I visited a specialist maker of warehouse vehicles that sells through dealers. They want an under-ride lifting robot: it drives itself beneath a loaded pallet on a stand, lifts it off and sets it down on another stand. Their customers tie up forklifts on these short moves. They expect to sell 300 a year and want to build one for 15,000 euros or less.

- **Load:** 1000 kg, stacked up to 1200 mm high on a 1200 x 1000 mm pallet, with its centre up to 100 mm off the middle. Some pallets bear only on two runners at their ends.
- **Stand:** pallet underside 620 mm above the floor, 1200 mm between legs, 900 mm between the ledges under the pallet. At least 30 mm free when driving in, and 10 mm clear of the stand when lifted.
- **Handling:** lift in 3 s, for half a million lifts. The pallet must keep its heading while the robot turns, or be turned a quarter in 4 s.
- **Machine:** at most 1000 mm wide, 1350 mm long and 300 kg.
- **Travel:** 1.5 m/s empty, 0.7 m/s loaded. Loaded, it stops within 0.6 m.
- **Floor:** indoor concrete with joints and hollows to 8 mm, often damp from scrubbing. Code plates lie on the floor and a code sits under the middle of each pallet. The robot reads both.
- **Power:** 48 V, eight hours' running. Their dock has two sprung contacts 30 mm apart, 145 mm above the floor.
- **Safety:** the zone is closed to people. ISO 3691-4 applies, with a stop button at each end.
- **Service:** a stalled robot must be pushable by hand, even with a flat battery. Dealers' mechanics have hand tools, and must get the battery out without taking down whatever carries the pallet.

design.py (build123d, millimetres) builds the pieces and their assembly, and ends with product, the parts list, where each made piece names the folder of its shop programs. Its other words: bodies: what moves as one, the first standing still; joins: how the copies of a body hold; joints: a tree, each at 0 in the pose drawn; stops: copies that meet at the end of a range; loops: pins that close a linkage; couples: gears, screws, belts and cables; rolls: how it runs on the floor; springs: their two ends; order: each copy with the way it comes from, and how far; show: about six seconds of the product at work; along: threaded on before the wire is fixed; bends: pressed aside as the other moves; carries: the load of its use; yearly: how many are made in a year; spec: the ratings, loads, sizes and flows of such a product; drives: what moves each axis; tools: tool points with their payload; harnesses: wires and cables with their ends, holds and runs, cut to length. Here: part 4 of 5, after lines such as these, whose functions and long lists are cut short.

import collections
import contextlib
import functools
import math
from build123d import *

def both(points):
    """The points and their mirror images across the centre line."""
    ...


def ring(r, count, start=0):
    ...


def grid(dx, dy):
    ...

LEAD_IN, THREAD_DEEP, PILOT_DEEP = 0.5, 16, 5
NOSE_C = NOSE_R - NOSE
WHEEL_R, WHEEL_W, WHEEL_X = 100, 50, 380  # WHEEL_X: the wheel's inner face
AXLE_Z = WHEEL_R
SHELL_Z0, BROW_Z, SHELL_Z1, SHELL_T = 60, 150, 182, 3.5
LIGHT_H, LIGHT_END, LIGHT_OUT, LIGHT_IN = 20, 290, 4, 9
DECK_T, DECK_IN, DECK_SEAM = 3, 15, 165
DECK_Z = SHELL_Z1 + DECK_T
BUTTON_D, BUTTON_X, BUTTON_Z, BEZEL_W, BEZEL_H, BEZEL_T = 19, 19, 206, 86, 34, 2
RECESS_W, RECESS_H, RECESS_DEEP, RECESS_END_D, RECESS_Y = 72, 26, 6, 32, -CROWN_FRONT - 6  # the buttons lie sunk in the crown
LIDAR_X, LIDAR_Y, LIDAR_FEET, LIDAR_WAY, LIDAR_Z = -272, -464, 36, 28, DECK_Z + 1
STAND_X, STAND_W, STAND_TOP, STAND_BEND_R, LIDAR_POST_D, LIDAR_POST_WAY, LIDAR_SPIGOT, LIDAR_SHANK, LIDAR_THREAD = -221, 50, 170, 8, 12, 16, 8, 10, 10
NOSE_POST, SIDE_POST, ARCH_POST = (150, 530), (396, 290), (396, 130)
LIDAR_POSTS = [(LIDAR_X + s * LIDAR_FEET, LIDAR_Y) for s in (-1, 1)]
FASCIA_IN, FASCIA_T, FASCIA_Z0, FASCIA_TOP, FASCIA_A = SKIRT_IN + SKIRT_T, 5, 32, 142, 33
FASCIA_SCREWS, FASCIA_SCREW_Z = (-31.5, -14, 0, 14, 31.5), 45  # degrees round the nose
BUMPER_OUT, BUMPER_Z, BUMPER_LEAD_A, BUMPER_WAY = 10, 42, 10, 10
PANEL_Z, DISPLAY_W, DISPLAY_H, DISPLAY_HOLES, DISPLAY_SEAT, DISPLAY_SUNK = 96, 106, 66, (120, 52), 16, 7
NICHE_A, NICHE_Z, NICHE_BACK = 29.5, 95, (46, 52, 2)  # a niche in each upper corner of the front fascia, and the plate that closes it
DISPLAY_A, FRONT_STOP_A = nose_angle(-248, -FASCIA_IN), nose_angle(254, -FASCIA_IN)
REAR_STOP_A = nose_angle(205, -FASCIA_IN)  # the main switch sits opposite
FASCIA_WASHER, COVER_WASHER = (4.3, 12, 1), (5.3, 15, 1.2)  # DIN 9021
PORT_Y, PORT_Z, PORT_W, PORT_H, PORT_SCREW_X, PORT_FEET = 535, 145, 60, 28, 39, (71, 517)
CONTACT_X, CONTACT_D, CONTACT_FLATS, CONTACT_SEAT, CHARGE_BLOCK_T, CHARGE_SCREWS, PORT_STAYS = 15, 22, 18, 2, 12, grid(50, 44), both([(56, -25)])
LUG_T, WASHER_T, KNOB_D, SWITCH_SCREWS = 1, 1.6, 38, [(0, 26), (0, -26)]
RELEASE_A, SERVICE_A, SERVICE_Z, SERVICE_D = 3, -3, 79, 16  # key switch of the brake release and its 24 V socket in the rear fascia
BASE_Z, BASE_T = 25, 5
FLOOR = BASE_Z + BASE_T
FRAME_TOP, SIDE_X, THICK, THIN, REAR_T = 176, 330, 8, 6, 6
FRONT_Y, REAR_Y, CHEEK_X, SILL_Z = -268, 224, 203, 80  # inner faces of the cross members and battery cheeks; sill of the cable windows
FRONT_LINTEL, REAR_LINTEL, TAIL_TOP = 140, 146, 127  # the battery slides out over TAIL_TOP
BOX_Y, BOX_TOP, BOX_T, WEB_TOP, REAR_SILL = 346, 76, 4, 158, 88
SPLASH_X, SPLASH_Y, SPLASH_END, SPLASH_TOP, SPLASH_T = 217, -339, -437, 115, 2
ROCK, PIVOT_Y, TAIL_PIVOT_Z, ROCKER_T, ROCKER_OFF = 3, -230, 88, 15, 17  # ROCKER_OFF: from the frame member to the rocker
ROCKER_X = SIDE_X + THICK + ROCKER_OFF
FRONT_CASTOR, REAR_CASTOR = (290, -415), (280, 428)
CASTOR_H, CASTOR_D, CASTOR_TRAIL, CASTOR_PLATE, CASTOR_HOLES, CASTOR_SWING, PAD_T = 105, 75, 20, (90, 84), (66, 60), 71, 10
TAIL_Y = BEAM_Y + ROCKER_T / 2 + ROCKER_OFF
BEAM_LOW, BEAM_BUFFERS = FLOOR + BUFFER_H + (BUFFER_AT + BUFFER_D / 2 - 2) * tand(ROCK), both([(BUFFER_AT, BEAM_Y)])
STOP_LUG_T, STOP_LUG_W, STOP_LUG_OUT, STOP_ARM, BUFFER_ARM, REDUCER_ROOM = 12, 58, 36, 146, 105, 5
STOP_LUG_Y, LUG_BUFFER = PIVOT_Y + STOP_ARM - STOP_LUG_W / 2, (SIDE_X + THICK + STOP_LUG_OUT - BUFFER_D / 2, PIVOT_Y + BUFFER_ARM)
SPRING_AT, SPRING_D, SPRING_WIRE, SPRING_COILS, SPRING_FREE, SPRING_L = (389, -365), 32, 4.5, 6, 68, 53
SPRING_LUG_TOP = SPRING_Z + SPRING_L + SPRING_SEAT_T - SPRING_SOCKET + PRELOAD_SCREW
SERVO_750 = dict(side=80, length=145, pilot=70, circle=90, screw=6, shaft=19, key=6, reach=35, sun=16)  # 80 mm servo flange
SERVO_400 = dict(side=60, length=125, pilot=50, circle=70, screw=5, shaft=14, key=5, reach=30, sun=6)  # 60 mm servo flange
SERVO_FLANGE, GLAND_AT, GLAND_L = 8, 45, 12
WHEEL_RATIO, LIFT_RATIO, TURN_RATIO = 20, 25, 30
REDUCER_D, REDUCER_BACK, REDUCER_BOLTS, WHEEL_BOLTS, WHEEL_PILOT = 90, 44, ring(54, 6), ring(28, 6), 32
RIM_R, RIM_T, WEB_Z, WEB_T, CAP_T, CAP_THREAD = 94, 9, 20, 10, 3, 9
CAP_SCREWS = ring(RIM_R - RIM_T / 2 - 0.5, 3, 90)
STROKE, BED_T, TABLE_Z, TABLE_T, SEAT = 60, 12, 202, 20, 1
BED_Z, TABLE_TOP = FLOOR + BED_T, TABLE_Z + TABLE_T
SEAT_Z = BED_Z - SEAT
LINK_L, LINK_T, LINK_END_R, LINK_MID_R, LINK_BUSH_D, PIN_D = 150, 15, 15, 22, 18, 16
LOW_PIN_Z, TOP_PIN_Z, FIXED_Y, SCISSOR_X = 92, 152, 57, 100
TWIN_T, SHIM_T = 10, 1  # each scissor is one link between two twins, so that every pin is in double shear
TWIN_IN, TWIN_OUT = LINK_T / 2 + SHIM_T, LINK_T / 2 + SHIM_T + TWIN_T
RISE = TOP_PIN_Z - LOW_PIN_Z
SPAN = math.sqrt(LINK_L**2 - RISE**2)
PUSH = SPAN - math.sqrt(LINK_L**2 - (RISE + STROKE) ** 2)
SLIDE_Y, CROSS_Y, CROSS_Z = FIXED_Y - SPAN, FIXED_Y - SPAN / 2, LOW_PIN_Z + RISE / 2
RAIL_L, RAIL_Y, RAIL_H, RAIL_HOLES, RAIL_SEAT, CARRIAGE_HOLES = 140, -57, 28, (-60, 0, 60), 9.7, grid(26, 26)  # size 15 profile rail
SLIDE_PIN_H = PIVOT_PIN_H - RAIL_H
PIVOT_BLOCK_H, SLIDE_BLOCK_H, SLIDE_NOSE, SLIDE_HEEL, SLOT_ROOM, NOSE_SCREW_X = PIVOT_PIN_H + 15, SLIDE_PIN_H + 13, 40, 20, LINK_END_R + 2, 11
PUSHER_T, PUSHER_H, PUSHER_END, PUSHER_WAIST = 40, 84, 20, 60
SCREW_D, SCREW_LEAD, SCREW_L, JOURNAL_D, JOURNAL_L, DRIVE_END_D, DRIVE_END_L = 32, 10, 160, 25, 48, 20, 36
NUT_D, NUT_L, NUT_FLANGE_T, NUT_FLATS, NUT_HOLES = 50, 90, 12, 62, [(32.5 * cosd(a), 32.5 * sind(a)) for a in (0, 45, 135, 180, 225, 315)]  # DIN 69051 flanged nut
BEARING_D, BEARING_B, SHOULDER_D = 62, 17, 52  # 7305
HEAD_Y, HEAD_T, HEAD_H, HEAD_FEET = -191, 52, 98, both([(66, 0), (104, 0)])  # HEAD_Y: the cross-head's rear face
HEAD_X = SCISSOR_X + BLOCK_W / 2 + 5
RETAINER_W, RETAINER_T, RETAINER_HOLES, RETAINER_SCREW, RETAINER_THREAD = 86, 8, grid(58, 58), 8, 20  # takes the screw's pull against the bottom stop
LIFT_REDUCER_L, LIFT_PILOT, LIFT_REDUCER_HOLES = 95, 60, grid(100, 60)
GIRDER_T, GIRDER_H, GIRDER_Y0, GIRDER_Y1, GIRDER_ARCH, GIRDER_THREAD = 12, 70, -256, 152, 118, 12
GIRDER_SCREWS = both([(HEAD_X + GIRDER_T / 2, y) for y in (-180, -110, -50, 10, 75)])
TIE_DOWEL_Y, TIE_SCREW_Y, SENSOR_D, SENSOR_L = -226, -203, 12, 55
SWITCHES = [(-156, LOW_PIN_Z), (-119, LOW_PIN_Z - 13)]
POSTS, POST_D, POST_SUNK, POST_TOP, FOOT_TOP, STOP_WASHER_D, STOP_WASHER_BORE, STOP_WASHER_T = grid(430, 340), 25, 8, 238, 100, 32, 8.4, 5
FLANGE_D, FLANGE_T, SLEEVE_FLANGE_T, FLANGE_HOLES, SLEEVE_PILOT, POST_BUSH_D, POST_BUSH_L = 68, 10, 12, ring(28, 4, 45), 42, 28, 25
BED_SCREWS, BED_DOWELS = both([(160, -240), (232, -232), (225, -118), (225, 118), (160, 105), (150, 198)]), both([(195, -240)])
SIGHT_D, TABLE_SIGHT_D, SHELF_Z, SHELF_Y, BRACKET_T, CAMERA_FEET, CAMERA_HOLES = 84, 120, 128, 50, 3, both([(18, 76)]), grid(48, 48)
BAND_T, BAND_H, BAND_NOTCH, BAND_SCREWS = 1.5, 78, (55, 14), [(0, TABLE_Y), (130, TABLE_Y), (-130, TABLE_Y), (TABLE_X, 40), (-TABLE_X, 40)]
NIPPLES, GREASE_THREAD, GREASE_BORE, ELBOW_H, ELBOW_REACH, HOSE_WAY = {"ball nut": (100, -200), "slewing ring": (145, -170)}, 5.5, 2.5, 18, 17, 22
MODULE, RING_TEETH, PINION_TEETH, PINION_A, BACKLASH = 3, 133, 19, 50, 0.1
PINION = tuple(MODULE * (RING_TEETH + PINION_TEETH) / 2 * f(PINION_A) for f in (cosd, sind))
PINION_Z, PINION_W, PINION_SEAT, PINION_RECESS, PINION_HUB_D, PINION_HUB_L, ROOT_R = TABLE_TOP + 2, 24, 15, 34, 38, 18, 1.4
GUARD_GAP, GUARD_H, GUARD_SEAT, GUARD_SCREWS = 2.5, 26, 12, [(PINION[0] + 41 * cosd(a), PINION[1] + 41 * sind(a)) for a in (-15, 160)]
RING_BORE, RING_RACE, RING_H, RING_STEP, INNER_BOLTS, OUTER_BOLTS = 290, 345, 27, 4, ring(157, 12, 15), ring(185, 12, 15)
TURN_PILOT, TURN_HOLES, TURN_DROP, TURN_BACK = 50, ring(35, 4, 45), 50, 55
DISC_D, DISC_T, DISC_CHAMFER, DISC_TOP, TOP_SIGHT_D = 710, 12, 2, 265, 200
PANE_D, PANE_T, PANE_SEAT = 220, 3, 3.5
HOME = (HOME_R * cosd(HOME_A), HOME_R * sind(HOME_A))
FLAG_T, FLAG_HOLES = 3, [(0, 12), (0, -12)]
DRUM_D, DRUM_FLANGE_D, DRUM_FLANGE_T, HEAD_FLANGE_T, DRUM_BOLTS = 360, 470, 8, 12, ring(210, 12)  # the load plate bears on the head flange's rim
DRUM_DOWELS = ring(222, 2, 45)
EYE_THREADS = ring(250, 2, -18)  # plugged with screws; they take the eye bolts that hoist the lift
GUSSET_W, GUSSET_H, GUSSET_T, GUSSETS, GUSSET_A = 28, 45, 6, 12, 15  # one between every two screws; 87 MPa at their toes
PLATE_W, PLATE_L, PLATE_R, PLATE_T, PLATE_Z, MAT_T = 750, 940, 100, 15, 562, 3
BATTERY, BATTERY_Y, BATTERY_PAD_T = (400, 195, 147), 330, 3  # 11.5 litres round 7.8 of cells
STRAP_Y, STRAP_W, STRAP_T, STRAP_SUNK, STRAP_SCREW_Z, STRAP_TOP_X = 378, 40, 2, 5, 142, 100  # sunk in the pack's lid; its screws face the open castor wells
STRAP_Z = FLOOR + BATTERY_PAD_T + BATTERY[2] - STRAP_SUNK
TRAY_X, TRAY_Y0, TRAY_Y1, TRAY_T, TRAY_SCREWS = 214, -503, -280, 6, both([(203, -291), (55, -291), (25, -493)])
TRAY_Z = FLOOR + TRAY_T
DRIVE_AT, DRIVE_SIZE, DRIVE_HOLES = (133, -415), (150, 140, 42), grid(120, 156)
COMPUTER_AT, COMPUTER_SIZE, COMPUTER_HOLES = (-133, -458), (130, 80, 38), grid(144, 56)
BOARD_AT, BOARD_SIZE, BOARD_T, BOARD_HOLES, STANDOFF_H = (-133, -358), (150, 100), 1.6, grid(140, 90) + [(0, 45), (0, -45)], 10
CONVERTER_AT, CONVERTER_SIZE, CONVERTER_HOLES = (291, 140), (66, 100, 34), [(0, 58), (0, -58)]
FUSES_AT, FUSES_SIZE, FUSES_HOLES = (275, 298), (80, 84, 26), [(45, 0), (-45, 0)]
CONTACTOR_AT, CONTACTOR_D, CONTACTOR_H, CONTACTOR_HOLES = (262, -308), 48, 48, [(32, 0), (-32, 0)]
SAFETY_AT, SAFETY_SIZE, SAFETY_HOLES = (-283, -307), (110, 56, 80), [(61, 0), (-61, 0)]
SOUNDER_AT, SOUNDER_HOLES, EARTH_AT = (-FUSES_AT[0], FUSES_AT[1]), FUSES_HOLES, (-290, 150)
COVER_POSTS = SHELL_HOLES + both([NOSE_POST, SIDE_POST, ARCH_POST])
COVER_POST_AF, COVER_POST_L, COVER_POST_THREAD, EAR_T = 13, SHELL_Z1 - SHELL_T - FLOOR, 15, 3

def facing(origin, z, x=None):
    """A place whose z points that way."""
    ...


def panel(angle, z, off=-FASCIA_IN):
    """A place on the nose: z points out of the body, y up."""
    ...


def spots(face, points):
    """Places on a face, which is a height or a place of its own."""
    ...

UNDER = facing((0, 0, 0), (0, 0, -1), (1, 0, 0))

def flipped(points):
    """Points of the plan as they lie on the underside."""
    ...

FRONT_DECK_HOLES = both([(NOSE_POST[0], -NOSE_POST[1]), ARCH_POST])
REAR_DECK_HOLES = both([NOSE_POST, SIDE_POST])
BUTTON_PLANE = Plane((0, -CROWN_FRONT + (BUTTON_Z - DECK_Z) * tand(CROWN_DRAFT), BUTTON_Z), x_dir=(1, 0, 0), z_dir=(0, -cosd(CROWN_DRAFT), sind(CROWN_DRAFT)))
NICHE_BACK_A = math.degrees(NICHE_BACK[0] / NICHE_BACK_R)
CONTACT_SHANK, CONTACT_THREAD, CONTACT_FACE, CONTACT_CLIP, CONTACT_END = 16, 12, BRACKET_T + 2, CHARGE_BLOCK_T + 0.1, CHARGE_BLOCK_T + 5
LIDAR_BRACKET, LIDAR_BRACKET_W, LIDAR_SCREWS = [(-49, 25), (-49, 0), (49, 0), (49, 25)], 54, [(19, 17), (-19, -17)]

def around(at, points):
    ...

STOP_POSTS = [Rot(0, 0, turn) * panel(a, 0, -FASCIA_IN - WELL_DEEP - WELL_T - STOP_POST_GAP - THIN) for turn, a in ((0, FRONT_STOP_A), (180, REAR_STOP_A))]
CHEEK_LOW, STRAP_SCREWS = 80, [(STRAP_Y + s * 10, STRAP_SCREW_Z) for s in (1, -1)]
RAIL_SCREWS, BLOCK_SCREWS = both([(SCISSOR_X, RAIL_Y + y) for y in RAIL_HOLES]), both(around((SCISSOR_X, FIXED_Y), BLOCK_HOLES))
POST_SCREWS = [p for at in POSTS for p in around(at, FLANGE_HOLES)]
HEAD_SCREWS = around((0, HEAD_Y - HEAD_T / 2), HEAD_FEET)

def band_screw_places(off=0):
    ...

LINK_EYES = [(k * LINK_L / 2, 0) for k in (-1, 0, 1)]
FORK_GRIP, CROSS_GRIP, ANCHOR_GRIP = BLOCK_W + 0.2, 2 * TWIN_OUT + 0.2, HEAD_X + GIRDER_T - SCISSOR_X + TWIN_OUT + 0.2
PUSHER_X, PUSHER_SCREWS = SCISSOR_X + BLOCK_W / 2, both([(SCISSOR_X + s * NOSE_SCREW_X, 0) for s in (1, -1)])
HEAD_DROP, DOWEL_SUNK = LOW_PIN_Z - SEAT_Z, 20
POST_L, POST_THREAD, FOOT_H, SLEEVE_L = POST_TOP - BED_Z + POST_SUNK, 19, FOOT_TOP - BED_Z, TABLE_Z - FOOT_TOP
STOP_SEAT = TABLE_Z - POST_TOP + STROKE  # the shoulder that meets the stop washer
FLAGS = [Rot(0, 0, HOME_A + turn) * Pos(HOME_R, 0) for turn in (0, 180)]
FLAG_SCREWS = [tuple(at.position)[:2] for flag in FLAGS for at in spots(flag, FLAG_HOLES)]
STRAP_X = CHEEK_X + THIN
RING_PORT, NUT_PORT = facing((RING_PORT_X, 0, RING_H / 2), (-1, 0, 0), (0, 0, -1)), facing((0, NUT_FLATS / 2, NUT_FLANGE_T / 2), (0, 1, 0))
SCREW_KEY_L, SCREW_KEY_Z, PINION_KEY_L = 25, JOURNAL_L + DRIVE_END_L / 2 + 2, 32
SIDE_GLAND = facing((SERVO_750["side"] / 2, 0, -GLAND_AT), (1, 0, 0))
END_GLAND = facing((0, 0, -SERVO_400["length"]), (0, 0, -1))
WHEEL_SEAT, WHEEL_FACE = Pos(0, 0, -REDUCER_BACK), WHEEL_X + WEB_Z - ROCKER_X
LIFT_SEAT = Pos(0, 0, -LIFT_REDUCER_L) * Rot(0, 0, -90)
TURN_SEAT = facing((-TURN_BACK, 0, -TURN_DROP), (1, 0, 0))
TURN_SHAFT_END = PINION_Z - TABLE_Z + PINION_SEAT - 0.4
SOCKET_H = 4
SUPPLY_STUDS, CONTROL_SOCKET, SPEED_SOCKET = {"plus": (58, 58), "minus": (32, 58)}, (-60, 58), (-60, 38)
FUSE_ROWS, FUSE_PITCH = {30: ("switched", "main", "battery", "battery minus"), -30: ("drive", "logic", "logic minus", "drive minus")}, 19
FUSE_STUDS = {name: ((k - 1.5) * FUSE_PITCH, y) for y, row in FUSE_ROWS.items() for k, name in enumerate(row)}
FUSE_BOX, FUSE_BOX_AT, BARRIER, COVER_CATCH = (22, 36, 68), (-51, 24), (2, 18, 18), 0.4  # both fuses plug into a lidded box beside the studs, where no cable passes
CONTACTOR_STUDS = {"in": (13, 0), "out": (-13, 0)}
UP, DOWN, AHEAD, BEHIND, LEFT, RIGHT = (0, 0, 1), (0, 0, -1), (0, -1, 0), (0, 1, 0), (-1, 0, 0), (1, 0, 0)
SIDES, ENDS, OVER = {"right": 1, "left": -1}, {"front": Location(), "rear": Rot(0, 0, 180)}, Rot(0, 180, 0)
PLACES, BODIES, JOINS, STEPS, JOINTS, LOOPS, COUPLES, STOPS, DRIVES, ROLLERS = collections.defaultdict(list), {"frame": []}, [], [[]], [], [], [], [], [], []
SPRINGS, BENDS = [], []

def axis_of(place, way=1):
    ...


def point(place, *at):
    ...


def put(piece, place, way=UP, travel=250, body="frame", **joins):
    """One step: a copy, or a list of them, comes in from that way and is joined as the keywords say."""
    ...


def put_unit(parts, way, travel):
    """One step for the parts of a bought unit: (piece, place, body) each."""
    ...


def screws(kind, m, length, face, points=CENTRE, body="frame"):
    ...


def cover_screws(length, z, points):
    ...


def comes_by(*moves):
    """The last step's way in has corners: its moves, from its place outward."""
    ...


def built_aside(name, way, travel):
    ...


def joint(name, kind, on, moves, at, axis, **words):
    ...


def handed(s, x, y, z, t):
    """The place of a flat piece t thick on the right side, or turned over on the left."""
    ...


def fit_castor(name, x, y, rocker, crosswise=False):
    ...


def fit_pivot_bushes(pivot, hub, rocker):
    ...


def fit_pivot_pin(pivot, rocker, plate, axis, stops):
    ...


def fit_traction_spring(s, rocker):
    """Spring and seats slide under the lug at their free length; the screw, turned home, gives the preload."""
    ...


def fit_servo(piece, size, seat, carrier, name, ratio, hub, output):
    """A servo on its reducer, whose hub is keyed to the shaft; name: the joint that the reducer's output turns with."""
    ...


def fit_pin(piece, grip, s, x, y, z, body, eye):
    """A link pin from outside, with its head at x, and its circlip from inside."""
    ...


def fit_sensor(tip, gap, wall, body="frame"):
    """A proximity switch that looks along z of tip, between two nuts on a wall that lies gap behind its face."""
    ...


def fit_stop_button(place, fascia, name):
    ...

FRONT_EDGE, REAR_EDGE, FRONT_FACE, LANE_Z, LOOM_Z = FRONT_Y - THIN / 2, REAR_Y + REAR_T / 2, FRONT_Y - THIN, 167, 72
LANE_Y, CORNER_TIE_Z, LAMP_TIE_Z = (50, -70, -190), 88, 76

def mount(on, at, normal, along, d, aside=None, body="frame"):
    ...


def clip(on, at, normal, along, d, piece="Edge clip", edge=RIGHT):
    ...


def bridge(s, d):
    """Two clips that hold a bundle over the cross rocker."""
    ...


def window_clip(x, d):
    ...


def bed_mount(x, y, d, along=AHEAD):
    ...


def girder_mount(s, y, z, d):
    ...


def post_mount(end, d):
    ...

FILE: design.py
def fascia_mount(name, angle, d, z):
    inside = Plane(ENDS[name] * panel(angle, z, -FASCIA_IN - FASCIA_T - 0.05))
    return mount(FASCIAS[name], inside.origin, axis_of(inside.location, -1), tuple(inside.x_dir), d)


# The frame
base = put("Base plate", Pos(0, 0, BASE_Z))
side_members = put("Side member", [Plane.YZ.offset(x).location for x in (SIDE_X, -SIDE_X - THICK)], weld=base)
front_member = put("Front member", Plane.XZ.offset(-FRONT_Y).location, weld=[base, *side_members])
rear_member = put("Rear member", Plane.XZ.offset(-REAR_Y - REAR_T).location, weld=[base, *side_members])
cheeks = put("Battery cheek", [Plane.YZ.offset(x).location for x in (CHEEK_X, -CHEEK_X - THIN)], weld=[base, rear_member])
tail_member = put("Tail member", Plane.XZ.offset(-TAIL_Y - THICK).location, weld=[base, *cheeks])
webs = []
for k, (web, shelf, wall) in enumerate(((Plane.XZ.offset(-BOX_Y - THIN).location, Pos(0, 0, BOX_TOP - BOX_T), Pos(0, 0, FLOOR)),
                                        (Plane.XZ.offset(-BOX_Y).location * OVER, Pos(0, 0, BOX_TOP) * OVER, Pos(0, 0, SPLASH_TOP) * OVER))):
    webs.append(put("Tail web", web, weld=[base, cheeks[k], side_members[k]]))
    put("Tail shelf", shelf, weld=[rear_member, webs[k], cheeks[k], side_members[k]])
    put("Splash wall", wall, weld=base)
lidar_stand = put("Lidar stand", Location(), weld=base)
PIVOTS = {side: facing((s * (SIDE_X + THICK), PIVOT_Y, AXLE_Z), (s, 0, 0)) for side, s in SIDES.items()} | {"cross": facing((0, TAIL_Y, TAIL_PIVOT_Z), AHEAD)}
for pivot, member in zip(PIVOTS.values(), [*side_members, tail_member]):
    put("Pivot boss", pivot, axis_of(pivot, -1), 40, weld=member)
skirts = put("Skirt rail", list(ENDS.values()), weld=base)
stop_posts = put("Stop post", STOP_POSTS, weld=base)
stop_lugs = {s: put("Stop lug", handed(s, 0, 0, AXLE_Z - STOP_LUG_T / 2, STOP_LUG_T), (s, 0, 0), 120, weld=side_members[s < 0]) for s in SIDES.values()}
put("Lidar post", spots(STAND_TOP, LIDAR_POSTS), travel=30, press=lidar_stand)
beam_buffers, lug_buffers = put("Buffer", spots(FLOOR, BEAM_BUFFERS)), collections.defaultdict(list)
for s in SIDES.values():
    for way in (1, -1):
        lug_buffers[s].append(put("Buffer", facing((s * LUG_BUFFER[0], LUG_BUFFER[1], AXLE_Z + way * STOP_LUG_T / 2), (0, 0, way))))
        comes_by((0, 0, way * 8), (s * 120, 0, 0))

# Rockers with their castors and drive units
with built_aside("cross rocker", UP, 200):
    beam = put("Cross rocker", Plane.XZ.offset(ROCKER_OFF - TAIL_Y).location, body="cross rocker")
    hub = put("Rocker hub", PIVOTS["cross"], BEHIND, 40, "cross rocker", weld=beam)
    put("Rear pad", [at * Rot(0, 0, 90) for at in spots(CASTOR_H, both([REAR_CASTOR]))], DOWN, 80, "cross rocker", weld=beam)
    fit_pivot_bushes(PIVOTS["cross"], hub, "cross rocker")
    for side, s in SIDES.items():
        fit_castor(f"rear {side} castor", s * REAR_CASTOR[0], REAR_CASTOR[1], "cross rocker", crosswise=True)
fit_pivot_pin(PIVOTS["cross"], "cross rocker", beam, BEHIND, beam_buffers)

MOTOR_GLANDS = {}
for side, s in SIDES.items():
    rocker, wheel, axle = f"{side} rocker", f"{side} wheel", facing((s * ROCKER_X, 0, AXLE_Z), (s, 0, 0), AHEAD)
    with built_aside(rocker, (s, 0, 0), 300):
        arm = put("Side rocker", Plane.YZ.offset(s * (ROCKER_X + ROCKER_T / 2) - ROCKER_T / 2).location, body=rocker)
        hub = put("Rocker hub", PIVOTS[side], (-s, 0, 0), 40, rocker, weld=arm)
        pad = put("Front pad", handed(s, *FRONT_CASTOR, CASTOR_H, PAD_T), (-s, 0, 0), 40, rocker, weld=arm)
        put("Pad gusset", facing((s * ROCKER_X, FRONT_CASTOR[1] + (CASTOR_TRAIL - s * THICK) / 2, CASTOR_H + PAD_T), (0, s, 0), (-s, 0, 0)), UP, 60, rocker, weld=[arm, pad])
        put("Spring lug", handed(s, *SPRING_AT, SPRING_LUG_TOP - PAD_T, PAD_T), (s, 0, 0), 40, rocker, weld=arm)
        fit_pivot_bushes(PIVOTS[side], hub, rocker)
        _, output, sun = put_unit([("Wheel reducer", axle, rocker), ("Wheel reducer output", axle, wheel), ("Wheel reducer input", axle * WHEEL_SEAT, wheel + " rotor")], (-s, 0, 0), 70)
        screws("Cap screw", 8, 25, axle * Pos(0, 0, ROCKER_T), REDUCER_BOLTS, rocker)
        motor = fit_servo("Servo 750", SERVO_750, axle * WHEEL_SEAT, rocker, wheel, s * WHEEL_RATIO, sun, output)
    comes_by((s * 30, 0, 0), (0, 0, 14), (s * 300, 0, 0))  # over the skirt rail, then onto the stop lug
    fit_pivot_pin(PIVOTS[side], rocker, arm, (1, 0, 0), [stop_lugs[s]] * 2)
    BENDS.extend([buffer, arm] for buffer in lug_buffers[s])
    fit_traction_spring(s, rocker)
    fit_castor(f"front {side} castor", s * FRONT_CASTOR[0], FRONT_CASTOR[1], rocker)
    rim = axle * Pos(0, 0, WHEEL_X - ROCKER_X)
    with built_aside(wheel, (s, 0, 0), 80):
        ROLLERS.append([wheel, put("Tread", rim, (s, 0, 0), 60, wheel, overmould=put("Wheel hub", rim, body=wheel))])
    screws("Cap screw", 8, 25, rim * Pos(0, 0, WEB_Z + WEB_T), WHEEL_BOLTS, wheel)
    put("Wheel cap", rim * Pos(0, 0, WHEEL_W), (s, 0, 0), 30, wheel)
    screws("Countersunk screw", 3, 10, rim * Pos(0, 0, WHEEL_W + CAP_T), CAP_SCREWS, wheel)
    joint(wheel, "hinge", rocker, wheel, point(axle, 0, 0, 20), (1, 0, 0))
    DRIVES.append({"joint": wheel, "by": motor, "rated": 45, "peak": 135, "speed": 975, "brake": True})  # 2.39 N m x 20 x 0.95; 1.7 m/s empty at 3250 rpm, 0.8 m/s loaded
    MOTOR_GLANDS[wheel] = (motor[0], axle * WHEEL_SEAT * SIDE_GLAND)

# The whole lift is built and pinned on a bench, where a press reaches every pin, and is hoisted into the frame as one
SCREW_AXIS = facing((0, HEAD_Y, LOW_PIN_Z), AHEAD)
PUSHER_AT = facing((0, SLIDE_Y - SLIDE_NOSE, LOW_PIN_Z), AHEAD)
CAMERAS, TWINS = {"floor camera": Pos(0, 0, SHELF_Z) * OVER, "load camera": Pos(0, 0, SHELF_Z + BRACKET_T)}, {}
LIFT_SWITCHES = [facing((-PUSHER_X - 2, y, z), (1, 0, 0)) for y, z in SWITCHES]
HOME_TIP = Pos(*HOME, DISC_TOP - DISC_T - FLAG_T - 2)

with built_aside("lift", UP, 260):
    bed = put("Lift bed", Pos(0, 0, FLOOR))
    put("Dowel", spots(FLOOR - 4.5, BED_DOWELS), DOWN, 20, press=bed)
    put("Rail", spots(SEAT_Z, both([(SCISSOR_X, RAIL_Y)])), travel=30)
    screws("Cap screw", 4, 16, BED_Z - SEAT + RAIL_SEAT, RAIL_SCREWS)
    put("Carriage", spots(SEAT_Z, both([(SCISSOR_X, SLIDE_Y)])), AHEAD, 220, "pusher")
    slide_blocks = put("Slide block", spots(LOW_PIN_Z - SLIDE_PIN_H, both([(SCISSOR_X, SLIDE_Y)])), UP, 30, "pusher")
    screws("Cap screw", 4, 40, LOW_PIN_Z - SLIDE_PIN_H + SLIDE_BLOCK_H, both(around((SCISSOR_X, SLIDE_Y), CARRIAGE_HOLES)), "pusher")
    put("Pivot lug", spots(SEAT_Z, both([(SCISSOR_X, FIXED_Y)])), travel=80)
    with built_aside("pusher", UP, 100):
        nut_seat = PUSHER_AT * Pos(0, 0, PUSHER_T)
        ball_screw, ball_nut = put_unit([("Ball screw", SCREW_AXIS, "lift screw"), ("Ball nut", nut_seat, "pusher")], AHEAD, 0)
        put("Pusher", PUSHER_AT, BEHIND, 110, "pusher")
        screws("Cap screw", 8, 25, nut_seat * Pos(0, 0, NUT_FLANGE_T), NUT_HOLES, "pusher")
        GREASED = {"ball nut": put("Hose elbow", nut_seat * NUT_PORT, UP, 30, "pusher")}
    screws("Cap screw", 8, 50, nut_seat, PUSHER_SCREWS, "pusher")
    with built_aside("cross head", AHEAD, 120):
        head = put("Cross head", SCREW_AXIS)
        for z in (BEARING_B, 0):
            put_unit([("Thrust bearing outer ring", SCREW_AXIS * Pos(0, 0, z), "frame"), ("Thrust bearing inner ring", SCREW_AXIS * Pos(0, 0, z), "lift screw")], BEHIND, 50)
        put("Bearing retainer", SCREW_AXIS * UNDER, BEHIND, 20)
        screws("Countersunk screw", RETAINER_SCREW, 25, SCREW_AXIS * UNDER * Pos(0, 0, RETAINER_T), RETAINER_HOLES)
    put("Bearing nut", SCREW_AXIS * Pos(0, 0, 2 * BEARING_B), AHEAD, 70, "lift screw")  # tightened with a pegged socket over the drive end
    put("Screw key", SCREW_AXIS * Pos(0, 0, SCREW_KEY_Z), (1, 0, 0), 10, "lift screw")
    for side, s in SIDES.items():
        outer, inner, slide = f"{side} outer link", f"{side} inner link", f"{side} upper slide"
        link_at = lambda x, t, rise: facing((s * x - t / 2, CROSS_Y, CROSS_Z), RIGHT, (0, SPAN, rise))
        with built_aside(f"{side} scissor", UP, 120):
            link = link_at(SCISSOR_X, LINK_T, RISE)
            put("Link bush", spots(link, LINK_EYES), RIGHT, 25, inner, press=put("Scissor link", link, body=inner))
            for way in (-1, 1):
                put("Link shim", facing((s * (SCISSOR_X + way * (LINK_T / 2 + 0.05)), CROSS_Y, CROSS_Z), (s * way, 0, 0)), (s * way, 0, 0), 10, outer)
                link = link_at(SCISSOR_X + way * (TWIN_IN + TWIN_T / 2), TWIN_T, -RISE)
                with built_aside(f"{side} twin {1 + (way > 0)}", (s * way, 0, 0), 30):
                    TWINS[side] = put("Twin link", link, body=outer)
                    put("Twin bush", spots(link, LINK_EYES[2:]), RIGHT, 25, outer, press=TWINS[side])
            fit_pin("Cross pin", CROSS_GRIP, s, SCISSOR_X + TWIN_OUT, CROSS_Y, CROSS_Z, outer, TWINS[side])
        fit_pin("Fork pin", FORK_GRIP, s, PUSHER_X, SLIDE_Y, LOW_PIN_Z, "pusher", slide_blocks[s < 0])
        girder = put("Lift girder", facing((s * (HEAD_X + GIRDER_T / 2) - GIRDER_T / 2, 0, LOW_PIN_Z), RIGHT), UP, 150)
        put("Tie dowel", facing((s * (HEAD_X - DOWEL_SUNK), TIE_DOWEL_Y, LOW_PIN_Z), (s, 0, 0)), (s, 0, 0), 40, press=head)
        screws("Cap screw", 8, 25, facing((s * (HEAD_X + GIRDER_T), TIE_SCREW_Y, LOW_PIN_Z), (s, 0, 0)))
        fit_pin("Anchor pin", ANCHOR_GRIP, s, HEAD_X + GIRDER_T, FIXED_Y, LOW_PIN_Z, "frame", girder)
        joint(outer, "hinge", "frame", outer, (s * (SCISSOR_X + TWIN_IN + TWIN_T / 2), FIXED_Y, LOW_PIN_Z), LEFT)
        joint(inner, "hinge", outer, inner, (s * SCISSOR_X, CROSS_Y, CROSS_Z), RIGHT)
        joint(slide, "slide", "platform", slide, (s * SCISSOR_X, SLIDE_Y, TABLE_Z - 10), BEHIND, range=[0, PUSH])
        LOOPS.extend({"between": pair, "at": (s * SCISSOR_X, y, z), "axis": RIGHT} for pair, y, z in (([inner, "pusher"], SLIDE_Y, LOW_PIN_Z), ([inner, "platform"], FIXED_Y, TOP_PIN_Z), ([outer, slide], SLIDE_Y, TOP_PIN_Z)))
    # The girders have set the lugs' distance from the cross-head; only now are all three screwed down.
    screws("Button screw", 8, 25, Pos(0, 0, FLOOR) * UNDER, flipped(BLOCK_SCREWS + HEAD_SCREWS))
    screws("Button screw", 6, 20, Pos(0, 0, FLOOR) * UNDER, flipped(GIRDER_SCREWS))
    put("Proximity switch", [tip * Pos(0, 0, -SENSOR_L) for tip in LIFT_SWITCHES], LEFT, 30)
    put("Sensor nut", [facing((-HEAD_X - GIRDER_T, y, z), LEFT) for y, z in SWITCHES], LEFT, 45)
    for k, at in enumerate(POSTS, 1):
        with built_aside(f"post {k}", UP, 150):
            put("Guide post", Pos(*at, BED_Z - POST_SUNK), UP, 80, press=put("Post foot", Pos(*at, BED_Z)))
    screws("Cap screw", 6, 20, BED_Z + FLANGE_T, POST_SCREWS)
    with built_aside("cameras", UP, 180):
        put("Camera bracket", Location())
        put("Code camera", CAMERAS["floor camera"], AHEAD, 80)
        put("Code camera", CAMERAS["load camera"], UP, 30)
        screws("Cap screw", 4, 16, SHELF_Z + BRACKET_T + EAR_T, CAMERA_HOLES)
        put("Camera nut", spots(Pos(0, 0, SHELF_Z - EAR_T) * UNDER, CAMERA_HOLES), DOWN, 45)
    screws("Cap screw", 5, 12, BED_Z + BRACKET_T, CAMERA_FEET)
    LIFT_TIES = {"turn": [bed_mount(-45, 172, 11, RIGHT), bed_mount(70, 172, 11, RIGHT), *[girder_mount(1, y, 70, 11) for y in (85, -30, -140)]],
                 "floor camera": [bed_mount(-100, 112, 4, LEFT), *[girder_mount(-1, y, 64, 4) for y in (10, -135)]],
                 "load camera": [bed_mount(-105, 130, 4, LEFT), bed_mount(-151, 30, 4), bed_mount(-158, -150, 4)]}
    for k, at in enumerate(POSTS, 1):
        place = Pos(*at, TABLE_Z) * UNDER
        with built_aside(f"sleeve {k}", UP, 150):
            sleeve = put("Guide sleeve", place, body="platform")
            for z, way in ((STOP_SEAT + LEAD_IN, UP), (SLEEVE_L - POST_BUSH_L - LEAD_IN, DOWN)):
                put("Post bush", place * Pos(0, 0, z), way, 60, "platform", press=sleeve)
    with built_aside("platform", UP, 150):
        table = put("Lift plate", Pos(0, 0, TABLE_Z), body="platform")
        hung = Pos(0, 0, TABLE_Z + SEAT) * OVER
        put("Rail", spots(hung, both([(SCISSOR_X, RAIL_Y)])), DOWN, 30, "platform")
        screws("Cap screw", 4, 20, hung * Pos(0, 0, RAIL_SEAT), RAIL_SCREWS, "platform")
        for side, s in SIDES.items():
            slide, carriage = f"{side} upper slide", hung * Pos(-s * SCISSOR_X, SLIDE_Y, 0)
            put("Carriage", carriage, AHEAD, 190, slide)
            with built_aside(slide, DOWN, 30):
                eye = put("Slide lug", carriage * Pos(0, 0, RAIL_H), body=slide)
                put("Link bush", facing((s * SCISSOR_X - LINK_T / 2, SLIDE_Y, TOP_PIN_Z), RIGHT), LEFT, 25, slide, press=eye)
            screws("Cap screw", 4, 10, carriage * Pos(0, 0, RAIL_H + SLIDE_PIN_H - SLOT_ROOM), CARRIAGE_HOLES, slide)
        pivot_blocks = put("Pivot block", spots(hung, both([(SCISSOR_X, FIXED_Y)])), DOWN, 80, "platform")
        screws("Cap screw", 8, 35, TABLE_TOP, BLOCK_SCREWS, "platform")
        turn_reducer = Pos(*PINION, TABLE_Z)
        with built_aside("turn drive", DOWN, 160):
            _, output, sun = put_unit([("Turn reducer", turn_reducer, "platform"), ("Turn reducer output", turn_reducer, "pinion"), ("Turn reducer input", turn_reducer * TURN_SEAT, "pinion rotor")], DOWN, 0)
            turn_motor = fit_servo("Servo 400", SERVO_400, turn_reducer * TURN_SEAT, "platform", "pinion", TURN_RATIO, sun, output)
        screws("Countersunk screw", 5, 30, TABLE_TOP, around(PINION, TURN_HOLES), "platform")
        put("Pinion key", turn_reducer * Pos(0, 0, TURN_SHAFT_END), UP, 40, "pinion")
        pinion = put("Pinion", Pos(*PINION, PINION_Z), UP, 50, "pinion")
        put("Stop washer", Pos(*PINION, PINION_Z + PINION_SEAT), UP, 30, "pinion")
        screws("Button screw", 8, 20, PINION_Z + PINION_SEAT + STOP_WASHER_T, [PINION], "pinion")
        home_switch = fit_sensor(HOME_TIP, HOME_TIP.position.Z - TABLE_TOP, TABLE_T, "platform")
        home_tie = mount(table, (10, -170, TABLE_Z), DOWN, LEFT, 3, body="platform")
        with built_aside("slewing ring", UP, 60):
            _, gear_ring = put_unit([("Slewing inner ring", Pos(0, 0, TABLE_TOP), "platform"), ("Slewing gear ring", Pos(0, 0, TABLE_TOP), "turntable")], UP, 0)
            GREASED["slewing ring"] = put("Hose elbow", Pos(0, 0, TABLE_TOP) * RING_PORT, body="platform")
            comes_by((-10, 0, 0), (0, 0, 60))
        screws("Cap screw", 8, 35, TABLE_TOP + RING_H - 9, INNER_BOLTS, "platform")  # the ring is shifted in their holes to 0.2 of backlash
        put("Grease nipple", [facing((*at, TABLE_TOP), UP, AHEAD) for at in NIPPLES.values()], UP, 40, "platform")
        FEEDS = {name: put("Hose elbow", facing((*at, TABLE_Z), DOWN, way), DOWN, 100, "platform") for (name, at), way in zip(NIPPLES.items(), (RIGHT, BEHIND))}
    screws("Button screw", 6, 30, TABLE_TOP, POST_SCREWS, "platform")
    for side, s in SIDES.items():
        fit_pin("Fork pin", FORK_GRIP, s, PUSHER_X, FIXED_Y, TOP_PIN_Z, "platform", pivot_blocks[s > 0])
        fit_pin("Cross pin", CROSS_GRIP, s, SCISSOR_X + TWIN_OUT, SLIDE_Y, TOP_PIN_Z, f"{side} outer link", TWINS[side])
    stop_washers = put("Stop washer", spots(POST_TOP, POSTS), travel=50)
    lift_done = screws("Button screw", 8, 20, POST_TOP + STOP_WASHER_T, POSTS)[-1]
comes_by((0, 0, 6), (0, 10, 0), (0, 0, 260))
MOTOR_GLANDS["turn"] = (turn_motor[0], turn_reducer * TURN_SEAT * END_GLAND)
screws("Button screw", 8, 16, Pos(0, 0, BASE_Z) * UNDER, flipped(BED_SCREWS))
put("Heat plate", Pos(0, 0, FLOOR))
screws("Cap screw", 5, 12, TRAY_Z, TRAY_SCREWS)

lift_reducer = SCREW_AXIS * Pos(0, 0, HEAD_T) * UNDER
lift_seat = lift_reducer * LIFT_SEAT
with built_aside("lift drive", AHEAD, 60):
    _, output, sun = put_unit([("Lift reducer", lift_reducer, "frame"), ("Lift reducer output", lift_reducer, "lift screw"), ("Lift reducer input", lift_seat, "lift screw rotor")], AHEAD, 60)
    motor = fit_servo("Servo 750", SERVO_750, lift_seat, "frame", "lift screw", LIFT_RATIO, sun, output)
comes_by((0, -40, 0), (0, 0, 200))
screws("Cap screw", 6, 20, SCREW_AXIS * Pos(0, 0, HEAD_T + SERVO_FLANGE), LIFT_REDUCER_HOLES)
comes_by((0, -60, 0), (0, 0, 200))
MOTOR_GLANDS["lift"] = (motor[0], lift_seat * SIDE_GLAND)
joint("lift", "slide", "frame", "platform", (*POSTS[0], FOOT_TOP), UP, range=[0, STROKE])
joint("pusher", "slide", "frame", "pusher", (SCISSOR_X, SLIDE_Y, BED_Z + 10), BEHIND, range=[0, PUSH])
joint("lift screw", "hinge", "frame", "lift screw", (0, HEAD_Y - BEARING_B, LOW_PIN_Z), BEHIND)
COUPLES.append({"follows": "lift screw", "drive": "pusher", "ratio": -360 / SCREW_LEAD, "between": [ball_screw, ball_nut], "unit": True})
DRIVES.append({"joint": "lift", "by": motor, "rated": 12300, "peak": 16000, "speed": 25, "brake": True})  # least force and mean speed of the stroke

# Fascias and ports
DISPLAY_AT, MAIN_SWITCH_AT, FASCIAS = panel(DISPLAY_A, PANEL_Z), ENDS["rear"] * panel(-REAR_STOP_A, PANEL_Z), {}
post_ties = [post_mount(end, 3) for end in (0, 1)]
with built_aside("front fascia", UP, 200):
    fascia = FASCIAS["front"] = put("Front fascia", Location())
    fit_stop_button(panel(FRONT_STOP_A, PANEL_Z), fascia, "front stop")
    put("Display frame", DISPLAY_AT, axis_of(DISPLAY_AT, -1), 30, glue=fascia)
    put("Niche back", [Pos(0, NOSE_C, FASCIA_TOP - NICHE_BACK[1]) * Rot(0, 0, a) for a in (-FASCIA_A, FASCIA_A - NICHE_BACK_A)], BEHIND, 10, glue=fascia)
    put("Display", DISPLAY_AT, axis_of(DISPLAY_AT, -1), 40)
    screws("Tapping screw", 2.9, 9.5, DISPLAY_AT * Pos(0, 0, -DISPLAY_SEAT - EAR_T) * UNDER, grid(*DISPLAY_HOLES))
    nose_ties = [fascia_mount("front", a, 4, z) for a, z in ((-3, LOOM_Z), (10, LOOM_Z), (31, LAMP_TIE_Z), (-17, FASCIA_SCREW_Z), (-26, FASCIA_SCREW_Z), (-31, LAMP_TIE_Z))]
comes_by((0, 0, 28), axis_of(panel(FRONT_STOP_A, PANEL_Z), 150))  # over the skirt rail and under the scanner's stand
with built_aside("rear fascia", UP, 200):
    fascia = FASCIAS["rear"] = put("Rear fascia", ENDS["rear"])
    fit_stop_button(ENDS["rear"] * panel(REAR_STOP_A, PANEL_Z), fascia, "rear stop")
    main_switch = put_unit([("Main switch", MAIN_SWITCH_AT, "frame"), ("Main switch knob", MAIN_SWITCH_AT, "main switch")], axis_of(MAIN_SWITCH_AT, -1), 40)
    screws("Button screw", 4, 10, MAIN_SWITCH_AT, SWITCH_SCREWS)
    joint("main switch", "hinge", "frame", "main switch", point(MAIN_SWITCH_AT, 0, 0, -12), axis_of(MAIN_SWITCH_AT), range=[0, 90], holds_by=main_switch)
    for piece, angle in (("Release switch", RELEASE_A), ("Service socket", SERVICE_A)):
        place = ENDS["rear"] * panel(angle, SERVICE_Z)
        put(piece, place, axis_of(place), 40)
        put(piece + " nut", place * Pos(0, 0, -FASCIA_T - 0.12) * UNDER, axis_of(place, -1), 25)
    tail_ties = [fascia_mount("rear", a, 3, z) for a, z in ((-10, FASCIA_SCREW_Z), (-21, FASCIA_SCREW_Z), (-26.5, CORNER_TIE_Z), (-31, LAMP_TIE_Z), (26.5, CORNER_TIE_Z), (31, LAMP_TIE_Z))]
for end in ENDS.values():
    for a in FASCIA_SCREWS:
        inside = end * panel(a, FASCIA_SCREW_Z, -FASCIA_IN - FASCIA_T - 0.03) * UNDER
        put("Fascia washer", inside, axis_of(inside), 10)
        screws("Button screw", 4, 10, inside * Pos(0, 0, FASCIA_WASHER[2]))

PORTS = {name: end * facing((0, BRACKET_T - PORT_Y, PORT_Z), AHEAD) for name, end in ENDS.items()}
for name, end in ENDS.items():
    port = PORTS[name]
    with built_aside(f"{name} port", UP, 200):
        bracket = put("Port bracket", end)
        if name == "rear":
            service_tie = mount(bracket, (-32, PORT_FEET[1], FLOOR + BRACKET_T), UP, RIGHT, 4)
            put("Port stay", [at * UNDER for at in spots(port, PORT_STAYS)], AHEAD, 20)
            screws("Button screw", 5, 16, port * Pos(0, 0, BRACKET_T), PORT_STAYS)
            with built_aside("charge block", AHEAD, 90):
                put("Charge block", port * UNDER)
                for at in spots(port, both([(CONTACT_X, 0)])):
                    put("Circlip", at * Pos(0, 0, -CONTACT_CLIP - 1.05), AHEAD, 10, snap=put("Charge contact", at, BEHIND, 30))
                put("Contact washer", spots(port * Pos(0, 0, -CONTACT_END - LUG_T) * UNDER, both([(CONTACT_X, 0)])), AHEAD, 22)
                screws("Cap screw", 6, 12, port * Pos(0, 0, -CONTACT_END - LUG_T - WASHER_T) * UNDER, both([(CONTACT_X, 0)]))
            screws("Cap screw", 4, 16, port * Pos(0, 0, -CHARGE_BLOCK_T) * UNDER, CHARGE_SCREWS)
        put("Port hood", end, axis_of(port), 30)
        if name == "front":
            button_tie = mount(bracket, point(port, -20, -26, 0), BEHIND, RIGHT, 3)
            put("Depth camera", port, BEHIND, 40)
        length, under_head = (13, EAR_T) if name == "front" else (22, CHARGE_BLOCK_T)
        screws("Tapping screw", 2.9, length, port * Pos(0, 0, -under_head) * UNDER, both([(PORT_SCREW_X, 0)]))
    comes_by((0, 0, 2), point(end, 0, -8, 0), (0, 0, 200))
    screws("Cap screw", 5, 8, end * Pos(0, 0, FLOOR + BRACKET_T), flipped(both([PORT_FEET])))

# Electrics
put("Battery pad", Pos(0, BATTERY_Y, FLOOR), glue=base)
battery = put("Battery", Pos(0, BATTERY_Y, FLOOR + BATTERY_PAD_T))
put("Battery strap", Pos(0, STRAP_Y, 0))
screws("Button screw", 5, 8, Pos(0, STRAP_Y, STRAP_Z + STRAP_T), both([(STRAP_TOP_X, 0)]))
for s in SIDES.values():
    screws("Button screw", 5, 8, facing((s * (STRAP_X + STRAP_T), STRAP_Y, STRAP_SCREW_Z), (s, 0, 0)), [(y - STRAP_Y, 0) for y, _ in STRAP_SCREWS])
UNITS = {}
for piece, at, z, holes in (("Servo drive", DRIVE_AT, TRAY_Z, DRIVE_HOLES), ("Computer", COMPUTER_AT, TRAY_Z, COMPUTER_HOLES), ("Converter", CONVERTER_AT, FLOOR, CONVERTER_HOLES),
                            ("Fuse block", FUSES_AT, BOX_TOP, FUSES_HOLES), ("Contactor", CONTACTOR_AT, FLOOR, CONTACTOR_HOLES), ("Speaker", SOUNDER_AT, BOX_TOP, SOUNDER_HOLES),
                            ("Safety controller", SAFETY_AT, FLOOR, SAFETY_HOLES)):
    UNITS[piece] = put(piece, Pos(*at, z))
    screws("Cap screw", 4, 8, z + EAR_T, around(at, holes))
put("Standoff", spots(TRAY_Z, around(BOARD_AT, BOARD_HOLES)))
BOARD = put("Control board", Pos(*BOARD_AT, TRAY_Z + STANDOFF_H))
screws("Cap screw", 3, 6, TRAY_Z + STANDOFF_H + BOARD_T, around(BOARD_AT, BOARD_HOLES))
put("Antistatic strap", Pos(*EARTH_AT, BASE_Z), DOWN, 40)
screws("Cap screw", 5, 8, Pos(*EARTH_AT, BASE_Z - EAR_T) * UNDER)
put("Cover post", spots(FLOOR, COVER_POSTS))
screws("Button screw", 5, 16, Pos(0, 0, BASE_Z) * UNDER, flipped(COVER_POSTS))
BUMPERS = {"front": Location(), "rear": Pos(0, 0, 2 * BUMPER_Z) * UNDER}
for place, way, skirt in zip(BUMPERS.values(), (AHEAD, BEHIND), skirts):
    put("Bumper", place, way, 320, glue=skirt)

# Tie mounts and edge clips, for each harness from its first end to its last
TIES = {
    "switch": bridge(1, 14),
    "supply": [mount(side_members[0], (SIDE_X, 165, 160), LEFT, AHEAD, 14), *[clip(side_members[0], (SIDE_X + THICK / 2, y, FRAME_TOP), UP, AHEAD, 14, "Wide edge clip", BEHIND) for y in (35, -110, -255)]],
    "logic": [clip(rear_member, (FUSES_AT[0], REAR_EDGE, REAR_SILL), UP, AHEAD, 5), *[mount(side_members[0], (SIDE_X, y, LANE_Z), LEFT, AHEAD, 6) for y in LANE_Y],
              clip(front_member, (300, FRONT_EDGE, FRAME_TOP), UP, AHEAD, 6), *[mount(front_member, (x, FRONT_FACE, LANE_Z), AHEAD, LEFT, 8) for x in (215, 90, -35)]],
    "right wheel": [window_clip(245, 12)],
    "left wheel": [clip(front_member, (x, FRONT_EDGE, FRAME_TOP), UP, RIGHT, 12) for x in (-180, -70, 30)],
    "turn": window_clip(148, 11),
    "control": mount(front_member, (0, FRONT_FACE, 152), AHEAD, RIGHT, 8),
    "safety": mount(front_member, (-205, FRONT_FACE, 160), AHEAD, LEFT, 12),
    "speed": [mount("Lift reducer-1", point(lift_seat, SERVO_750["side"] / 2, 0, 10), UP, LEFT, 5), mount(front_member, (-115, FRONT_FACE, LANE_Z), AHEAD, LEFT, 5)],
    "floor camera": window_clip(-150, 4),
    "load camera": window_clip(-166, 4),
    "lift switches": clip(front_member, (-184, FRONT_EDGE, SILL_Z), UP, AHEAD, 6),
    "home": window_clip(-130, 3),
    "front loom": mount(UNITS["Computer"], (-85, -480, TRAY_Z + COMPUTER_SIZE[2]), UP, AHEAD, 7),
    "contactor": mount(front_member, (150, FRONT_FACE, 55), AHEAD, LEFT, 7),
    "scanner": [clip(lidar_stand, (STAND_X + THIN / 2, LIDAR_Y + STAND_W / 2, z), BEHIND, RIGHT, 4, edge=UP) for z in (138, 150)],
    "rear loom": [clip(front_member, (-305, FRONT_EDGE, FRAME_TOP), UP, BEHIND, 9), *[mount(side_members[1], (-SIDE_X, y, LANE_Z), RIGHT, BEHIND, 9) for y in LANE_Y[::-1]],
                  clip(rear_member, (-285, REAR_EDGE, REAR_LINTEL), DOWN, BEHIND, 9), *bridge(-1, 8), mount(tail_member, (-130, TAIL_Y + THICK, 62), BEHIND, RIGHT, 8)],
}

# Guards
put("Stud cover", spots(BOX_TOP + FUSES_SIZE[2] + BARRIER[2], around(FUSES_AT, [(0, y) for y in FUSE_ROWS])), UP, 30, snap=UNITS["Fuse block"])
STOPS += [{"joint": "lift", "at": 0, "between": ["Guide sleeve-1", "Post foot-1"]}, {"joint": "lift", "at": STROKE, "between": ["Guide sleeve-1", stop_washers[0]]}]
put("Guard band", [Pos(0, 0, TABLE_Z) * end for end in ENDS.values()], UP, 110, "platform")
for place in band_screw_places(BAND_T):
    screws("Button screw", 4, 8, Pos(0, 0, TABLE_Z) * place, body="platform")
put("Pinion guard", Pos(0, 0, TABLE_TOP), UP, 60, "platform")
screws("Cap screw", 4, 20, TABLE_TOP + GUARD_SEAT, GUARD_SCREWS, "platform")
joint("turntable", "hinge", "platform", "turntable", (0, 0, TABLE_TOP + RING_H / 2), UP)
joint("pinion", "hinge", "platform", "pinion", (*PINION, TABLE_Z), UP)
COUPLES.append({"follows": "pinion", "drive": "turntable", "ratio": -RING_TEETH / PINION_TEETH, "between": [pinion, gear_ring]})
DRIVES.append({"joint": "turntable", "by": turn_motor, "rated": 235, "peak": 600, "speed": 85, "brake": True})  # 1.27 N m x 30 x 7 x 0.88

# Disc, pedestal and load plate
with built_aside("disc", UP, 40):
    disc = put("Turntable disc", Pos(0, 0, DISC_TOP - DISC_T), body="turntable")
    put("Dowel", spots(DISC_TOP - 10, DRUM_DOWELS), UP, 20, "turntable", press=disc)
    put("Home flag", [Pos(0, 0, DISC_TOP - DISC_T - FLAG_T) * flag for flag in FLAGS], DOWN, 20, "turntable")
    screws("Countersunk screw", 3, 8, Pos(0, 0, DISC_TOP - DISC_T - FLAG_T) * UNDER, flipped(FLAG_SCREWS), "turntable")
    screws("Cap screw", 8, 12, DISC_TOP, EYE_THREADS, "turntable")
screws("Countersunk screw", 8, 25, DISC_TOP, OUTER_BOLTS, "turntable")
with built_aside("pedestal", UP, 40):
    foot = put("Foot flange", Pos(0, 0, DISC_TOP), body="turntable")
    drum = put("Drum", Pos(0, 0, DISC_TOP + DRUM_FLANGE_T), UP, 20, "turntable", weld=foot)
    top = put("Head flange", Pos(0, 0, PLATE_Z - HEAD_FLANGE_T), UP, 20, "turntable", weld=drum)
    for x, y in ring(1, GUSSETS, GUSSET_A):
        for flange, z, s in ((foot, DISC_TOP + DRUM_FLANGE_T, 1), (top, PLATE_Z - HEAD_FLANGE_T, -1)):
            put("Gusset", facing((x * DRUM_D / 2, y * DRUM_D / 2, z), (s * y, -s * x, 0), (x, y, 0)) * Pos(0, 0, -GUSSET_T / 2), (x, y, 0), 70, "turntable", weld=[drum, flange])
for x, y in DRUM_BOLTS:
    screws("Cap screw", 8, 20, DISC_TOP + DRUM_FLANGE_T, [(x, y)], "turntable")
    comes_by((0, 0, 80), (2 * x, 2 * y, 0))
load_plate = put("Load plate", Pos(0, 0, PLATE_Z), UP, 30, "turntable")
screws("Countersunk screw", 8, 25, PLATE_Z + PLATE_T, DRUM_BOLTS, "turntable")

put("Sight pane", Pos(0, 0, PLATE_Z + PLATE_T - PANE_SEAT), UP, 20, "turntable", glue=load_plate)
put("Load mat", Pos(0, 0, PLATE_Z + PLATE_T), UP, 20, "turntable", glue=load_plate)

# The covers go on last and come off with the pedestal in place. With rear deck and shell off and the lift raised on its props, the battery comes out with its strap:
# it rises 120 by its handles and slides back, tilted 10 degrees, between disc and charging port. If it is dead, the new pack raises the lift through an extension lead.
for name, end in ENDS.items():
    with built_aside(f"{name} shell", UP, 220):
        shell = put("Shell", end)
        for corner in (Pos(0, 0, SHELL_Z0), Pos(0, 0, SHELL_Z0 + LIGHT_H) * Rot(0, 180, 0)):
            put("Light strip", end * corner, DOWN, 30, glue=put("Light lens", end * corner, DOWN, 30, glue=shell))
    comes_by((0, 0, 15), point(end, 0, -650, 0))  # its lamps are plugged in while it still stands 100 out
cover_screws(16, SHELL_Z1, flipped(both([SIDE_POST, ARCH_POST])))
LIDAR_AT, BEZEL_AT = Pos(LIDAR_X, LIDAR_Y, LIDAR_Z), BUTTON_PLANE.location * Pos(0, 0, -DECK_T)
BUTTONS = spots(BEZEL_AT * Pos(0, 0, -RECESS_DEEP), both([(BUTTON_X, 0)]))
put("Rear deck", Location())
comes_by((0, 0, 20), (0, 450, 0))
with built_aside("front deck", UP, 100):
    put("Button bezel", BEZEL_AT, axis_of(BEZEL_AT, -1), 15, glue=put("Front deck", Location()))
    put("Push button", BUTTONS, axis_of(BUTTONS[0]), 40)
    put("Push button nut", [at * Pos(0, 0, -BEZEL_T) * UNDER for at in BUTTONS], axis_of(BUTTONS[0], -1), 22)
comes_by((0, 0, 20), (0, -650, 0))
cover_screws(20, DECK_Z, FRONT_DECK_HOLES + REAR_DECK_HOLES)
with built_aside("lidar", UP, 80):
    put("Lidar bracket", LIDAR_AT)
    put("Lidar", LIDAR_AT * Pos(0, 0, BRACKET_T), travel=40)
    screws("Countersunk screw", 3, 10, LIDAR_AT * UNDER, flipped(LIDAR_SCREWS))
put("Fascia washer", spots(LIDAR_Z + BRACKET_T, LIDAR_POSTS), UP, 60)
screws("Button screw", 4, 10, LIDAR_Z + BRACKET_T + FASCIA_WASHER[2], LIDAR_POSTS)


# ---------------------------------------------------------------- wiring
# Rails
#   48 V, 50 A    battery, 50 A fuse, main switch (Battery lead, Switch loop); on through the contactor to the servo drive (Drive supply, Drive link); all 16 mm2
#   48 V, 30 A    dock contacts to the battery's charge port, which stays off until it finds the charger's voltage (Charge lead)
#   24 V, 6.2 A   converter, fed from the main switch through 7.5 A, to board J1 (Logic supply); 5 A fuse there, and 1.5 A for lamps, switches and scanner
#   5 V, 1 A and 3.3 V, 0.2 A   on the board, for the display and the microcontroller; 5 V, 2 A from the computer's USB ports
# Loads
#   wheel, lift and turn motors (20, 20, 20, 11 A; three times that for seconds) with their brakes and encoders: a channel of the servo drive each, by the motor's own harness
#   servo drive's logic, brake supply, stop inputs and CAN: J2 (Drive control); computer: J3 (Computer link); the scanner's data and three cameras: the computer's USB ports
#   stop buttons, bumpers, corner lamps: J4 (Front loom) and J5 (Rear loom, with speaker, key switch, service socket and the battery's CAN)
#   display: J6; start and reset buttons: J7; the lift's two end switches: J8; the turntable's home switch: J9; safety controller: J10 (Safety lead)
#   the scanner's supply, field outputs and field selects (Scanner lead) and both wheel encoders, looped through the drive (Speed lead): sockets of the safety controller
# Speed and fields
#   The safety controller reads both wheels' speed and direction and the lift's end switches. It allows 1.7 m/s with the lift down, else 0.8 m/s, and 0.1 m/s backward.
#   By speed, curve and lift it selects one of the scanner's 16 fields: 1.8 m long at full speed, 0.7 m and as wide as the pallet at 0.8 m/s, and below 0.3 m/s
#   0.15 m and 950 wide, which passes between a stand's legs. Below 0.1 m/s the field is muted, and the robot stops within its bumpers' travel.
#   A scanner of this size has no safety rating: the robot works in a zone that is closed to people (ISO 3691-4).
# Stops, IEC 60204-1
#   When RUN drops the drive brakes by motor on a ramp, into battery or resistor: at 1.2 m/s2 with the lift down (1.2 m from 1.7 m/s), else at 0.8 m/s2 (0.4 m from 0.8 m/s).
#   Category 2: something in the field drops RUN only. When the field has been clear for 2 s, the speaker sounds and the robot goes on by itself.
#   Category 1: a stop button, a bumper, overspeed or a lost heartbeat drops RUN, and at standstill or after 1.5 s both channels of safe torque off, the brakes and the contactor.
#   Only this needs the reset button and the mirror contact closed; the robot then waits for a clear field.
#   Wheels that lag the ramp lose their torque at once, and the spring brakes stop them with 50 N m each: 1.0 m/s2 loaded.
# Recovery
#   The key switch hangs on the end of both stop channels and only asks the safety controller. That takes the torque off and opens the wheel brakes, as long as
#   no stop button or bumper is pressed and the robot is pushed at under 0.3 m/s. A hand-held pack on the service socket feeds controller and brakes if the battery is dead.

BOARD_PINS = {
    "J1": ["VIN", "GND", "COIL24", "GND", "AUX24", "MIRROR"],
    "J2": ["SAFE24", "BRAKE24", "CANH", "STO_A", "RUN", "GND", "GND", "CANL", "RELEASE24", "STO_B"],
    "J3": ["+24V", "CANH", "GND", "CANL"],
    "J4": ["TEST_A", "TEST_B", "STOP_A1", "STOP_B1", "EDGE_F1", "EDGE_F2", "AUX24", "LIGHT_F", "AUX24", "LIGHT_F"],
    "J5": ["STOP_A1", "STOP_B1", "STOP_A2", "STOP_B2", "EDGE_R1", "EDGE_R2", "AUX24", "LIGHT_R", "AUX24", "LIGHT_R", "AUX24", "SPEAKER", "CANH", "CANL", "STOP_A2", "KEY_A", "STOP_B2", "KEY_B", "SERVICE24", "GND"],
    "J6": ["+5V", "GND", "TX", "RX"],
    "J7": ["START", "GND", "RESET", "AUX24"],
    "J8": ["AUX24", "GND", "LOW", "AUX24", "GND", "HIGH"],
    "J9": ["AUX24", "GND", "HOME"],
    "J10": ["TEST_A", "TEST_B", "EDGE_F1", "EDGE_F2", "RESET", "STO_A", "RUN", "STO_B", "RELEASE24", "MIRROR", "COIL24", "BRAKE24",
            "ALIVE", "STOP_A2", "STOP_B2", "EDGE_R1", "EDGE_R2", "KEY_A", "KEY_B", "LOW", "HIGH", "AUX24", "GND", "SAFE24"],
}
HARNESSES, LAID = [], TIES["rear loom"][-1]["tie"]
HEAVY_RED, HEAVY_BLACK, MAIN_AMPS, DRIVE_AMPS = "16 mm2 silicone red", "16 mm2 silicone black", 50, 47  # 47 A: both wheels and the turntable at rated power

# Cut lengths between the ends and ties of each harness, run by run
CUT = {
    "Battery lead": [102, 130],
    "Switch loop": [125, 125, 140, 115, 160],
    "Charge lead": [105, 105],
    "Drive supply": [150, 120, 145, 146, 146, 160, 285],
    "Drive link": [69],
    "Logic supply": [36, 36, 150, 130, 121, 121, 90, 105, 126, 126, 135, 100, 155],
    "Right wheel motor": [255, 175, 195],
    "Left wheel motor": [320, 111, 101, 220, 255],
    "Lift motor": [160, 170],
    "Turn motor": [275, 116, 160, 116, 111, 155, 160, 185],
    "Drive control": [160, 150],
    "Safety lead": [205, 140],
    "Scanner lead": [195, 135],
    "Speed lead": [140, 135, 185],
    "Computer link": [95],
    "Lidar cable": [110, 102],
    "Depth camera cable": [110],
    "Floor camera cable": [190, 145, 146, 165, 195],
    "Load camera cable": [240, 130, 181, 160, 195],
    "Front loom": [110, 90, 150, 101, 80, 145, 130, 150, 190, 170, 155, 105, 145],
    "Rear loom": [270, 90, 121, 121, 195, 65, 110, 135, 137, 210, 80, 150, 125, 135, 110, 55, 145, 110, 90, 115, 175, 130, 85, 55, 145],
    "Display lead": [145],
    "Button lead": [205, 290, 300],
    "Lift switches": [125, 165, 70],
    "Home switch": [105, 260, 110],
    "Ball nut grease hose": [250],
    "Slewing ring grease hose": [185],
}


def place_of(copy):
    piece, number = copy.rsplit("-", 1)
    return PLACES[piece][int(number) - 1]


def end_at(copy, by, place, off=SOCKET_H, **words):
    """A harness's end on a copy, so far along z of a place in the piece's coordinates."""
    at = place_of(copy) * place
    return {"on": copy, "by": by, "at": point(at, 0, 0, off), "out": axis_of(at), "row": tuple(Plane(at).x_dir), **words}


def lug(copy, place, out, size=5, off=SOCKET_H):
    return end_at(copy, f"ring M{size}", place, off, out=out, row=axis_of(place_of(copy) * place))


def fuse_lug(stud):
    return lug("Fuse block-1", Pos(*FUSE_STUDS[stud], FUSES_SIZE[2]), AHEAD)


def contactor_lug(stud, out):
    return lug("Contactor-1", Pos(*CONTACTOR_STUDS[stud], CONTACTOR_H), out)


def drive_lug(stud):
    return lug("Servo drive-1", Pos(*SUPPLY_STUDS[stud], DRIVE_SIZE[2]), BEHIND)


def later(end):
    """An end or tie of a harness that is laid on the lift's bench, and is closed in the frame."""
    return {**end, "after": LAID}
